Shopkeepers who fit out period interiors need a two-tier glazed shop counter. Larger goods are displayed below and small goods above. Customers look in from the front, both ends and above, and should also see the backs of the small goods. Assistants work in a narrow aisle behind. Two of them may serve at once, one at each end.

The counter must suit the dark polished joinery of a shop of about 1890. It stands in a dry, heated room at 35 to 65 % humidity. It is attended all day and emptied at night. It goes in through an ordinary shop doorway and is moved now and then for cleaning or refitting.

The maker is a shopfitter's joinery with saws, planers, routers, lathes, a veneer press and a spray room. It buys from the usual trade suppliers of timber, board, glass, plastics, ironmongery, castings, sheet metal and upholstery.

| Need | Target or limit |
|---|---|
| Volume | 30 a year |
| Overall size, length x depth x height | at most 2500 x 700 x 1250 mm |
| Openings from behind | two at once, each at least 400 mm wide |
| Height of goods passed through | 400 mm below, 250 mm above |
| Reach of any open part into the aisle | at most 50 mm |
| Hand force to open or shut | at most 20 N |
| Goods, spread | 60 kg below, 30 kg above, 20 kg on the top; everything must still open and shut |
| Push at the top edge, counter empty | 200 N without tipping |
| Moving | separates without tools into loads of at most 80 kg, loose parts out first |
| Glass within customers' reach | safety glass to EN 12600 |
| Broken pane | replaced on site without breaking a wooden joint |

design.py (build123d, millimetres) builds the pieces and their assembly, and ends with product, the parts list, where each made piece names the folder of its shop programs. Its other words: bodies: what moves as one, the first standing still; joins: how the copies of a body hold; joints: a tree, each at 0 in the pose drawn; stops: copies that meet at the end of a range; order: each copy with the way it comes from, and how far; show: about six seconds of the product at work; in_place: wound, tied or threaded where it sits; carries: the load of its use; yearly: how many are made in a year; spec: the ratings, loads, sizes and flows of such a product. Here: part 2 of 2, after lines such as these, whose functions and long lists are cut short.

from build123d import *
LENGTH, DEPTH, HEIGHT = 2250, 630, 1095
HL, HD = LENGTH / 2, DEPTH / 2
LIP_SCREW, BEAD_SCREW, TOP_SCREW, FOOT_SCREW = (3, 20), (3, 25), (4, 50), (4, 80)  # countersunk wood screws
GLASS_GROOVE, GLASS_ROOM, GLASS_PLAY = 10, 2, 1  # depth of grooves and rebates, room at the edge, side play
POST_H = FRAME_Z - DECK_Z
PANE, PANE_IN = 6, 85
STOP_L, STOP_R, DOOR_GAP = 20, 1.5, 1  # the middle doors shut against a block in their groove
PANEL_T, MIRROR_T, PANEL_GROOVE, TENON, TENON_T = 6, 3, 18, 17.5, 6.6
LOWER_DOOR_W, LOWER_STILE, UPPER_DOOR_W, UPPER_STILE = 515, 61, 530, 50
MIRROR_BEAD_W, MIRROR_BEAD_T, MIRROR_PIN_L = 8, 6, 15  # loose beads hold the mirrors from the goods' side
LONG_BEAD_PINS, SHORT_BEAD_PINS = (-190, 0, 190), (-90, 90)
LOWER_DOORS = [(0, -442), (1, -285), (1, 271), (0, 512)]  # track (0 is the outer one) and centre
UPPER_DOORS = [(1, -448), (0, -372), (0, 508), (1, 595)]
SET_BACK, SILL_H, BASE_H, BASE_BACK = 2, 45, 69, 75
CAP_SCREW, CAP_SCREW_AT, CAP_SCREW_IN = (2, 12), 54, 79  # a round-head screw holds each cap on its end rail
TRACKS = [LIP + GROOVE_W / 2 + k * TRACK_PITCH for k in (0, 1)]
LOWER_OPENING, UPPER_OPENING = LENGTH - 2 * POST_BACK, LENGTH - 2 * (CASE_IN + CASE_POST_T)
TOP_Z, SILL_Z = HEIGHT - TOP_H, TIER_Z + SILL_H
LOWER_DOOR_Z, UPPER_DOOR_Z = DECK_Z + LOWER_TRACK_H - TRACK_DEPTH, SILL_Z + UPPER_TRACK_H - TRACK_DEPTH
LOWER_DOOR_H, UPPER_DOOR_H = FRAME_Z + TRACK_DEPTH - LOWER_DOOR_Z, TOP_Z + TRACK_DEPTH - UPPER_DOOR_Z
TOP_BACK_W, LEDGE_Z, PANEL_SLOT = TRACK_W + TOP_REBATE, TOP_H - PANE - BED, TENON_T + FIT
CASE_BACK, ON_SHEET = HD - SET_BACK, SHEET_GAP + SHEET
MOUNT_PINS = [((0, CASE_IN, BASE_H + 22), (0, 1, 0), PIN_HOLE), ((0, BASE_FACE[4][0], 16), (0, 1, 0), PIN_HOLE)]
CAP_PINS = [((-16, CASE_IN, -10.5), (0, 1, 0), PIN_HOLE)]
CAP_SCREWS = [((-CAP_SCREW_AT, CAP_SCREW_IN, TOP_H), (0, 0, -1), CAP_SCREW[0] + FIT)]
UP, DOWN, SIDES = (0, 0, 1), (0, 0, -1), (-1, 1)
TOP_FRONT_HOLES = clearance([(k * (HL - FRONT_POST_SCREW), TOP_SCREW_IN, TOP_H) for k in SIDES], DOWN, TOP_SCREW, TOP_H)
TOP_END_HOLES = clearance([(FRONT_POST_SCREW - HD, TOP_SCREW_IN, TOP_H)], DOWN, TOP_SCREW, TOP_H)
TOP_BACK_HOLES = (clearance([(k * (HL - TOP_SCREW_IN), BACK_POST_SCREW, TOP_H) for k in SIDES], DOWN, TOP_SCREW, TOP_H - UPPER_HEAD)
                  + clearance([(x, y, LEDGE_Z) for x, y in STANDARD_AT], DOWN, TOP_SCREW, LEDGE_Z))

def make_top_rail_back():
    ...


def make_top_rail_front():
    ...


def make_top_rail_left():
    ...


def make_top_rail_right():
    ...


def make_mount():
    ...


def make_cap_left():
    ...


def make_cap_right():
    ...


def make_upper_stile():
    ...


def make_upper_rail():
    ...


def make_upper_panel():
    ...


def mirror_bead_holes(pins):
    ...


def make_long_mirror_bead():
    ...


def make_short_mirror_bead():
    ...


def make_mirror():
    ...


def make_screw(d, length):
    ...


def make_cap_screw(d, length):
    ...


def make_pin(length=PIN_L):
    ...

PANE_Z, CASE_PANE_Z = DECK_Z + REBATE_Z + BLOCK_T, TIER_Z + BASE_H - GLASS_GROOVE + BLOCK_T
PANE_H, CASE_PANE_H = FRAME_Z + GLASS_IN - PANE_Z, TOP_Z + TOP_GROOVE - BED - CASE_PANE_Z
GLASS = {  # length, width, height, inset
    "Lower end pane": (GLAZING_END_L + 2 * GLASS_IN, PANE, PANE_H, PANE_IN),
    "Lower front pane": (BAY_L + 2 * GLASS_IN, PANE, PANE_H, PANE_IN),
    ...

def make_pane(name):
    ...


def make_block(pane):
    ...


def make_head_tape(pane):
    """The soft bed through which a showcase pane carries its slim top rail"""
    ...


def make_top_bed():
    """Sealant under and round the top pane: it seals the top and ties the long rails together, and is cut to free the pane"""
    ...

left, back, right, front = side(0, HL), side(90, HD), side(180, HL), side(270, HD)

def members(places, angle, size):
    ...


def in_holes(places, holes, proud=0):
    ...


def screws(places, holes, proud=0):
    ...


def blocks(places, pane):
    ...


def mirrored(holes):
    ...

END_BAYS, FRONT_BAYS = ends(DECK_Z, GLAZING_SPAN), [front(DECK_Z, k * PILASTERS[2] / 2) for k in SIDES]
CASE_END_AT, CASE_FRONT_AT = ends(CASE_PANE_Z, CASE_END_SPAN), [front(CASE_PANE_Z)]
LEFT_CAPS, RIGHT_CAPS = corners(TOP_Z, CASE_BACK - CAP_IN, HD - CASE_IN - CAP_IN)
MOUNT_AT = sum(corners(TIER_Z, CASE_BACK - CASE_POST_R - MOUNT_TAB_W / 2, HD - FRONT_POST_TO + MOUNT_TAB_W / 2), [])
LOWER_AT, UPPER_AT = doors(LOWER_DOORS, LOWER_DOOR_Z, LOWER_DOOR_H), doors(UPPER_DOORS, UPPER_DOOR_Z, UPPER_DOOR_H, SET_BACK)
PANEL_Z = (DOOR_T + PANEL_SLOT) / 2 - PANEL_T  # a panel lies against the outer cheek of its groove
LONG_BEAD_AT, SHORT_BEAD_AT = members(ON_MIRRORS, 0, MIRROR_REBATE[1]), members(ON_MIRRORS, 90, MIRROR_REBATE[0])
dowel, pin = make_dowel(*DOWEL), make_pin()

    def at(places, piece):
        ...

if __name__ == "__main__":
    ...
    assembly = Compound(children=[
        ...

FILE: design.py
        *at(blocks(CASE_END_AT, "Upper end pane") + blocks(CASE_FRONT_AT, "Upper front pane"), make_block("Upper end pane")),  # Upper block
        *at([p * Pos(Z=CASE_PANE_H) for p in CASE_END_AT], make_head_tape("Upper end pane")),  # End tape

        front(CASE_PANE_Z + CASE_PANE_H) * make_head_tape("Upper front pane"),  # Glazing tape-1
        front(TOP_Z + LEDGE_Z) * make_top_bed(),  # Top bed-1
        front(HEIGHT - PANE) * make_pane("Top pane"),  # Top pane-1
        back(TOP_Z, y=SET_BACK) * make_top_rail_back(),  # Top rail back-1
        front(TOP_Z) * make_top_rail_front(),  # Top rail front-1
        left(TOP_Z) * make_top_rail_left(),  # Top rail left-1
        right(TOP_Z) * make_top_rail_right(),  # Top rail right-1
        *at(screws([back(TOP_Z, y=SET_BACK)], TOP_BACK_HOLES) + screws([front(TOP_Z)], TOP_FRONT_HOLES) + screws([left(TOP_Z)], TOP_END_HOLES)
            + screws([right(TOP_Z)], mirrored(TOP_END_HOLES)), make_screw(*TOP_SCREW)),  # Top screw
        *at(LEFT_CAPS, make_cap_left()),  # Cap left
        *at(RIGHT_CAPS, make_cap_right()),  # Cap right
        *at(MOUNT_AT, make_mount()),  # Mount

        *at(screws(LEFT_CAPS, CAP_SCREWS, ON_SHEET) + screws(RIGHT_CAPS, mirrored(CAP_SCREWS), ON_SHEET), make_cap_screw(*CAP_SCREW)),  # Cap screw
        *at(in_holes(LEFT_CAPS, CAP_PINS, ON_SHEET) + in_holes(RIGHT_CAPS, mirrored(CAP_PINS), ON_SHEET) + in_holes(MOUNT_AT, MOUNT_PINS, ON_SHEET), pin),  # Pin
        *at(members(UPPER_AT, 90, UPPER_DOOR_W), make_upper_stile()),  # Upper stile
        *at(members(UPPER_AT, 0, UPPER_DOOR_H), make_upper_rail()),  # Upper rail
        *at([p * Pos(Z=PANEL_Z + MIRROR_T) for p in UPPER_AT], make_upper_panel()),  # Upper panel
        *at([p * Pos(0, -GLASS_ROOM, PANEL_Z) for p in UPPER_AT], make_mirror()),  # Mirror
        *at(LONG_BEAD_AT, make_long_mirror_bead()),  # Long mirror bead
        *at(SHORT_BEAD_AT, make_short_mirror_bead()),  # Short mirror bead
        *at(in_holes(LONG_BEAD_AT, mirror_bead_holes(LONG_BEAD_PINS)) + in_holes(SHORT_BEAD_AT, mirror_bead_holes(SHORT_BEAD_PINS)),
            make_pin(MIRROR_PIN_L)),  # Mirror pin
    ])


# The product

def made(names, material="mahogany", finish="rosewood"):  # the finish is mahogany stained dark and varnished
    return {n: {"folder": n.lower().replace(" ", "_"), "material": material, "finish": finish} for n in names.split(", ")}


def bought(names, what, material, finish):
    return {n: {"bought": what, "material": material, "finish": finish} for n in names.split(", ")}


def copies(name, *numbers):
    return [f"{name}-{n}" for n in numbers]


def upto(name, last, first=1, step=1):
    return copies(name, *range(first, last + 1, step))


def glue(one, *others):
    return [[one, other, "glue"] for other in others]


def put(what, way=UP, travel=60):
    return {"put": what if isinstance(what, list) else [what], "from": list(way), "travel": travel}

def each(names, way=UP, travel=60):
    return [put(n, way, travel) for n in names]


BACKWARD, FORWARD, LEFTWARD, RIGHTWARD = (1, 0, 0), (-1, 0, 0), (0, -1, 0), (0, 1, 0)
POSTS = copies("Post left", 1, 2) + copies("Post right", 1, 2) + ["Corner pilaster-1", "Pilaster-1", "Corner pilaster-2"]
POST_FACES = [LEFTWARD, RIGHTWARD, RIGHTWARD, LEFTWARD, FORWARD, FORWARD, FORWARD]
LEDGES = LEDGE_L, LEDGE_R, LEDGE_F = "Ledge left-1", "Ledge right-1", "Ledge front-1"
BASES = BASE_L, BASE_R, BASE_F = "Base left-1", "Base right-1", "Base front-1"
TOP_LEFT, TOP_RIGHT, TOP_FRONT, TOP_REAR = "Top rail left-1", "Top rail right-1", "Top rail front-1", "Top rail back-1"
UNDER_POSTS = [(LEDGE_L, LEDGE_L), (LEDGE_F, LEDGE_R), (LEDGE_R, LEDGE_R), (LEDGE_F, LEDGE_L)] + 3 * [(LEDGE_F, LEDGE_F)]
OVER_POSTS = 2 * ["Frame back-1", "Frame front-1"] + 3 * ["Frame front-1"]
SHORT_RAILS = upto("Frame end", 2) + ["Cross rail-1"]
CASE_POSTS = ["Back post left-1", "Back post right-1", *upto("Front post", 2)]
BAYS = [(at, n) for at in ("end", "front") for n in (1, 2)]
BLOCKED = list(zip(upto("Lower block", 8), [f"Glazing rail {at}-{n}" for at, n in BAYS for _ in SIDES], [f"Lower {at} pane-{n}" for at, n in BAYS for _ in SIDES]))
CASE_PANES, HEAD_TAPES = upto("Upper end pane", 2) + ["Upper front pane-1"], upto("End tape", 2) + ["Glazing tape-1"]
BLOCKED += [(f"Upper block-{k + 1}", BASES[k // 2], CASE_PANES[k // 2]) for k in range(6)]
CORNER_FACES = [LEFTWARD, RIGHTWARD, RIGHTWARD, LEFTWARD]
METAL_CORNERS = upto("Cap left", 2) + upto("Cap right", 2) + upto("Mount", 4)

joins = [
    *glue("Plinth front-1", *upto("Plinth end", 2), *upto("Bearer", 4), LEDGE_F),
    *glue("Plinth back-1", *upto("Plinth end", 2), *upto("Bearer", 4), LEDGE_L, LEDGE_R, "Deck-1", "Lower track-1"),
    *glue("Deck-1", *upto("Bearer", 4), "Lower track-1"),
    *glue(LEDGE_L, "Plinth end-1", "Glazing rail end-1"), *glue(LEDGE_R, "Plinth end-2", "Glazing rail end-2"),
    *glue(LEDGE_F, LEDGE_L, LEDGE_R, *upto("Bearer", 4), *upto("Glazing rail front", 2)),
    *glue("Corner pilaster-1", "Post left-2"), *glue("Corner pilaster-2", "Post right-2"),
    *[j for k, p in enumerate(POSTS) for j in glue(p, *[f"{n}-{k + 1}" for n in ("Foot bracket", "Facing", "Corbel")])],
    *[j for k, p in enumerate(POSTS) for n, mate in enumerate((*UNDER_POSTS[k], OVER_POSTS[k], OVER_POSTS[k])) for j in glue(f"Post dowel-{4 * k + n + 1}", p, mate)],
    *[j for k in range(12) for j in glue(f"Frame dowel-{k + 1}", SHORT_RAILS[k // 4], "Frame back-1" if (k % 4 > 1) != (k // 4 == 1) else "Frame front-1")],
    *glue("Frame end-1", "Edge left-1", *copies("Locating dowel", 1, 2)), *glue("Frame end-2", "Edge right-1", *copies("Locating dowel", 3, 4)),
    *glue("Frame front-1", "Edge front-1"),
    *glue("Floor-1", *BASES, "Sill-1"), *glue("Sill-1", BASE_L, BASE_R, "Upper track-1"), *glue(BASE_F, BASE_L, BASE_R, *CASE_POSTS[2:]),
    *glue(BASE_L, *CASE_POSTS[::2]), *glue(BASE_R, *CASE_POSTS[1::2]),
    *glue("Upper track-1", *upto("Upper standard", 2), "Door stop-2"), *glue("Lower track-1", "Door stop-1"),
    # The top rails are glued into a frame that is only screwed to the uprights. With the top pane and the caps off it lifts, and the panes slide up.
    *glue(TOP_FRONT, TOP_LEFT, TOP_RIGHT), *glue(TOP_REAR, TOP_LEFT, TOP_RIGHT),
    *glue("Top bed-1", "Top pane-1", TOP_LEFT, TOP_RIGHT, TOP_FRONT, TOP_REAR),
    # The thin mounts are bedded in cement, so that their edges stay down, and pinned.
    *[[mount, base, "glue"] for mount, base in zip(upto("Mount", 4), (BASE_L, BASE_R, BASE_R, BASE_L))],
    # Tapes and blocks stick on one side; the upright panes stand dry on the blocks.
    *[[f"{at.title()} rebate tape-{n}", f"Glazing rail {at}-{n}", "glue"] for at, n in BAYS],
    *[[tape, pane, "glue"] for tape, pane in zip(HEAD_TAPES, CASE_PANES)],
    *[j for block, rail, pane in BLOCKED for j in ([block, rail, "glue"], [pane, block, "rests"])],
    # The showcase stands loose on the locating dowels and lifts off whole; it has no joint of its own
    *[[base, rail, "rests"] for base, rail in zip((*BASES, "Sill-1"), ("Frame end-1", "Frame end-2", "Frame front-1", "Frame back-1"))],
]

def set_mirror(n):
    """A mirror goes into its door from the goods' side; then its beads are pinned to the foot, the head and the sides."""
    pins = [(UP, 6 * n - 5, 6 * n - 3), (DOWN, 6 * n - 2, 6 * n), (LEFTWARD, 4 * n + 21, 4 * n + 22), (RIGHTWARD, 4 * n + 23, 4 * n + 24)]
    return [put(f"Mirror-{n}", FORWARD), put(copies("Long mirror bead", 2 * n - 1, 2 * n) + copies("Short mirror bead", 2 * n - 1, 2 * n), FORWARD),
            *[{"put": upto("Mirror pin", last, first), "path": [[20 * c for c in way], [60 * c for c in FORWARD]]} for way, first, last in pins]]


bodies, joints, stops, door_steps = {"counter": []}, [], [], {}
for tier, layout, width, opening, face, z, posts, block in (
        ("Lower", LOWER_DOORS, LOWER_DOOR_W, LOWER_OPENING, HD, LOWER_DOOR_Z, ("Post left-1", "Post right-1"), "Door stop-1"),
        ("Upper", UPPER_DOORS, UPPER_DOOR_W, UPPER_OPENING, CASE_BACK, UPPER_DOOR_Z, CASE_POSTS[:2], "Door stop-2")):
    door_steps[tier] = []
    for n, (track, y) in enumerate(layout, 1):
        door = f"{tier.lower()} door {n}"
        stiles, rails = copies(f"{tier} stile", 2 * n, 2 * n - 1), copies(f"{tier} rail", 2 * n - 1, 2 * n)
        panel, fitting = [f"{tier} panel-{n}"], set_mirror(n) if tier == "Upper" else []
        bodies[door] = stiles + rails + panel + [piece for step in fitting for piece in step["put"]]
        joins += glue(rails[0], *stiles, panel[0]) + glue(rails[1], *stiles)
        if fitting:  # the panel braces the lapped frame; the mirror stands loose behind its beads
            joins += [*glue(panel[0], rails[1], *stiles), [f"Mirror-{n}", rails[0], "rests"]]
        # A door runs from a corner post to the door stop, or to the other door of its track. Friction keeps it where it is left.
        m, other = next((m, o) for m, (t, o) in enumerate(layout, 1) if t == track and m != n)
        near, middle = y < other, n in (2, 3)
        reach = (width + DOOR_GAP) / 2 if middle else width - other if near else width + other
        travel = [(width - opening) / 2 - y, -reach - y] if near else [reach - y, (opening - width) / 2 - y]
        buffer = block if middle else f"{tier} stile-{2 * m - (not near)}"
        meets = (posts[0], buffer) if near else (buffer, posts[1])
        joints.append({"name": door, "type": "slide", "on": "counter", "moves": door, "at": [face - TRACKS[track], y, z], "axis": RIGHTWARD,
                       "range": travel, "lifts_off": True})
        stops += [{"joint": door, "at": end, "between": [stile, stop]} for end, stile, stop in zip(travel, stiles, meets)]
        door_steps[tier] += [{"group": door, "steps": [put(stiles[0]), *each(rails + panel, RIGHTWARD), put(stiles[1], RIGHTWARD), *fitting]}, put("@" + door, UP, 520)]


def shut(tier, layout, width, opening):
    """The moves that shut a tier: the first and last doors to the posts, the others to the middle."""
    centres = [(width - opening) / 2, -(width + DOOR_GAP) / 2, (width + DOOR_GAP) / 2, (opening - width) / 2]
    return {f"{tier} door {n}": c - y for n, (c, (_, y)) in enumerate(zip(centres, layout), 1)}


def rounded(vector):
    return [round(v, 3) + 0 for v in vector]


def glaze(k, at, n):
    """A lower pane goes up into its head groove and swings on to its blocks; then the beads are screwed in behind it."""
    bay = Plane((END_BAYS + FRONT_BAYS)[k])
    along, inward, up = bay.x_dir, bay.y_dir, bay.z_dir
    way_out = [inward * 120, Vector(BACKWARD) if at == "end" else along * 20 * SIDES[n - 1], up * 600]  # through the open top frame

    def fit(what, *moves):
        return {"put": what, "path": [rounded(move) for move in (*moves, *way_out)]}

    swing = {"turn": {"at": rounded(bay.from_local_coords((0, PANE_IN, POST_H))), "axis": rounded(along), "angle": 5}}
    foot_screws = [(1, 2), (3, 4), (5, 6, 7), (8, 9, 10)][k]
    return [fit([f"{at.title()} rebate tape-{n}"]), fit(copies("Lower block", 2 * k + 1, 2 * k + 2)),
            fit([f"Lower {at} pane-{n}"], inward - up * GLASS_GROOVE) | swing,
            fit(copies("Post bead", 2 * k + 1, 2 * k + 2)), fit([f"{at.title()} bead-{n}"]), fit(copies("Bead screw", *foot_screws), up * 40),
            *[fit(copies("Bead screw", 4 * k + 12 + side, 4 * k + 13 + side), along * -40 * side) for side in SIDES]]


SHUT = shut("lower", LOWER_DOORS, LOWER_DOOR_W, LOWER_OPENING) | shut("upper", UPPER_DOORS, UPPER_DOOR_W, UPPER_OPENING)

product = {
    "name": "Two-tier glazed shop counter",
    "yearly": 30,
    "pieces": {
        **made("Plinth front, Plinth back, Plinth end, Ledge front, Ledge left, Ledge right, Lower track, Glazing rail end, Glazing rail front, "
               "Post left, Post right, Pilaster, Corner pilaster, Foot bracket, Facing, Corbel, Frame back, Frame front, Frame end, Cross rail, "
               "Edge front, Edge left, Edge right, Lower stile, Lower rail, Base front, Base left, Base right, Sill, Upper track, Door lip, "
               "Back post left, Back post right, Front post, Top rail back, Top rail front, Top rail left, Top rail right, Upper stile, Upper rail, "
               "Upper standard, Door stop, End bead, Front bead, Post bead, Long mirror bead, Short mirror bead"),
        **made("Lower panel, Upper panel", "plywood"),  # faced with mahogany veneer
        **made("Bearer", "pine", "pine"),
        **made("Deck", "plywood", "black paint"),
        **made("Floor", "plywood", "oak"),
        **made("Cap left, Cap right, Mount", "nickel silver", "nickel silver"),
        **{n: {"bought": "toughened glass pane {2:g} x {1:g} x {0:g}, ground edges".format(*sorted(size[:3])), "material": "glass", "finish": "clear"} for n, size in GLASS.items()},
        **bought("Glazing tape, End tape", "self-adhesive cork glazing tape 4 x 2", "cork", "cork"),
        **bought("End rebate tape, Front rebate tape", "self-adhesive cork glazing tape 7 x 2", "cork", "cork"),
        **bought("Lower block", "self-adhesive setting block 80 x 6 x 3", "rubber EPDM", "black rubber"),
        **bought("Upper block", "self-adhesive setting block 80 x 4 x 3", "rubber EPDM", "black rubber"),
        **bought("Top bed", "brown MS-polymer glazing sealant", "rubber", "#3a2018 plastic"),
        "Mirror": {"bought": "silvered mirror glass 3 mm, cut to size", "material": "glass", "finish": "chrome"},  # silver behind glass
        **bought("Post dowel, Frame dowel, Locating dowel", "beech dowel 10 x 40", "beech", "beech"),
        **{n: {"bought": "WOOD {}x{}".format(*size), "finish": "blackened steel"}
           for n, size in (("Lip screw", LIP_SCREW), ("Bead screw", BEAD_SCREW), ("Top screw", TOP_SCREW), ("Foot screw", FOOT_SCREW))},
        "Cap screw": {"bought": "round-head wood screw DIN 96 2 x 12, nickel-plated", "material": "brass", "finish": "nickel",
                      "threads": [{"male": True, "d": CAP_SCREW[0], "pitch": -0.9, "from": [0, 0, 0], "to": [0, 0, -CAP_SCREW[1]]}]},
        "Pin": {"bought": "escutcheon pin (round-head nail) 1 x 10", "material": "nickel silver", "finish": "nickel silver"},
        "Mirror pin": {"bought": "escutcheon pin (round-head nail) 1 x 15", "material": "nickel silver", "finish": "nickel silver"},
    },
    "bodies": bodies, "joins": joins, "joints": joints, "stops": stops,
    "order": [
        put("Plinth back-1"), put(upto("Plinth end", 2) + upto("Bearer", 4), FORWARD), put("Plinth front-1", FORWARD),
        *each([*LEDGES, "Deck-1", "Lower track-1", "Door stop-1"]),
        put(upto("Post dowel", 28, 1, 4) + upto("Post dowel", 28, 2, 4)), *each(POSTS),
        put(upto("Glazing rail end", 2) + upto("Glazing rail front", 2), UP, 520),
        *[put(f"{n}-{k}", way, 80) for k, way in enumerate(POST_FACES, 1) for n in ("Foot bracket", "Facing", "Corbel")],
        *door_steps["Lower"],
        put(upto("Post dowel", 28, 3, 4) + upto("Post dowel", 28, 4, 4)),
        {"group": "top frame", "steps": [
            put("Frame back-1"), put(copies("Frame dowel", 3, 4, 5, 6, 11, 12), FORWARD), put(SHORT_RAILS, FORWARD),
            put(copies("Frame dowel", 1, 2, 7, 8, 9, 10), FORWARD), put("Frame front-1", FORWARD),
            put("Edge left-1", LEFTWARD), put("Edge right-1", RIGHTWARD), put("Edge front-1", FORWARD), put(upto("Locating dowel", 4))]},
        put("@top frame"),
        *[step for k, bay in enumerate(BAYS) for step in glaze(k, *bay)],
        {"group": "showcase", "steps": [
            put("Sill-1"), put(BASE_L, LEFTWARD), put(BASE_R, RIGHTWARD), put(BASE_F, FORWARD), put("Floor-1"),
            put(CASE_POSTS), put("Upper track-1", UP, 350), put("Door stop-2"), put("Door lip-1", BACKWARD), put(upto("Lip screw", 5), BACKWARD),
            put(upto("Upper standard", 2)), put(upto("Foot screw", 10), DOWN, 90),
            put(upto("Upper block", 6), UP, 350), put(CASE_PANES, UP, 350), put(HEAD_TAPES), *door_steps["Upper"],
            {"group": "top rails", "steps": [put([TOP_LEFT, TOP_RIGHT]), put(TOP_REAR), put(TOP_FRONT, FORWARD)]},
            put("@top rails"), put(upto("Top screw", 8), UP, 70), {"put": ["Top bed-1"], "in_place": "poured"}, put("Top pane-1"),
            *[put(n, way) for n, way in zip(METAL_CORNERS, 2 * CORNER_FACES)],
            put(upto("Cap screw", 4)), *[put(f"Pin-{k}", way) for k, way in enumerate(CORNER_FACES + [w for w in CORNER_FACES for _ in SIDES], 1)]]},
        put("@showcase"),
    ],
    "show": [{"move": SHUT, "seconds": 2}, {"move": {"upper door 1": 0, "lower door 4": -200}, "seconds": 2},
             {"move": dict.fromkeys(SHUT, 0), "seconds": 2}],
    "carries": [{"on": ["Top pane-1"], "newtons": 200}, {"on": ["Floor-1"], "newtons": 300}, {"on": ["Deck-1"], "newtons": 600}],
    "spec": {"size": [DEPTH, LENGTH, HEIGHT]},
}
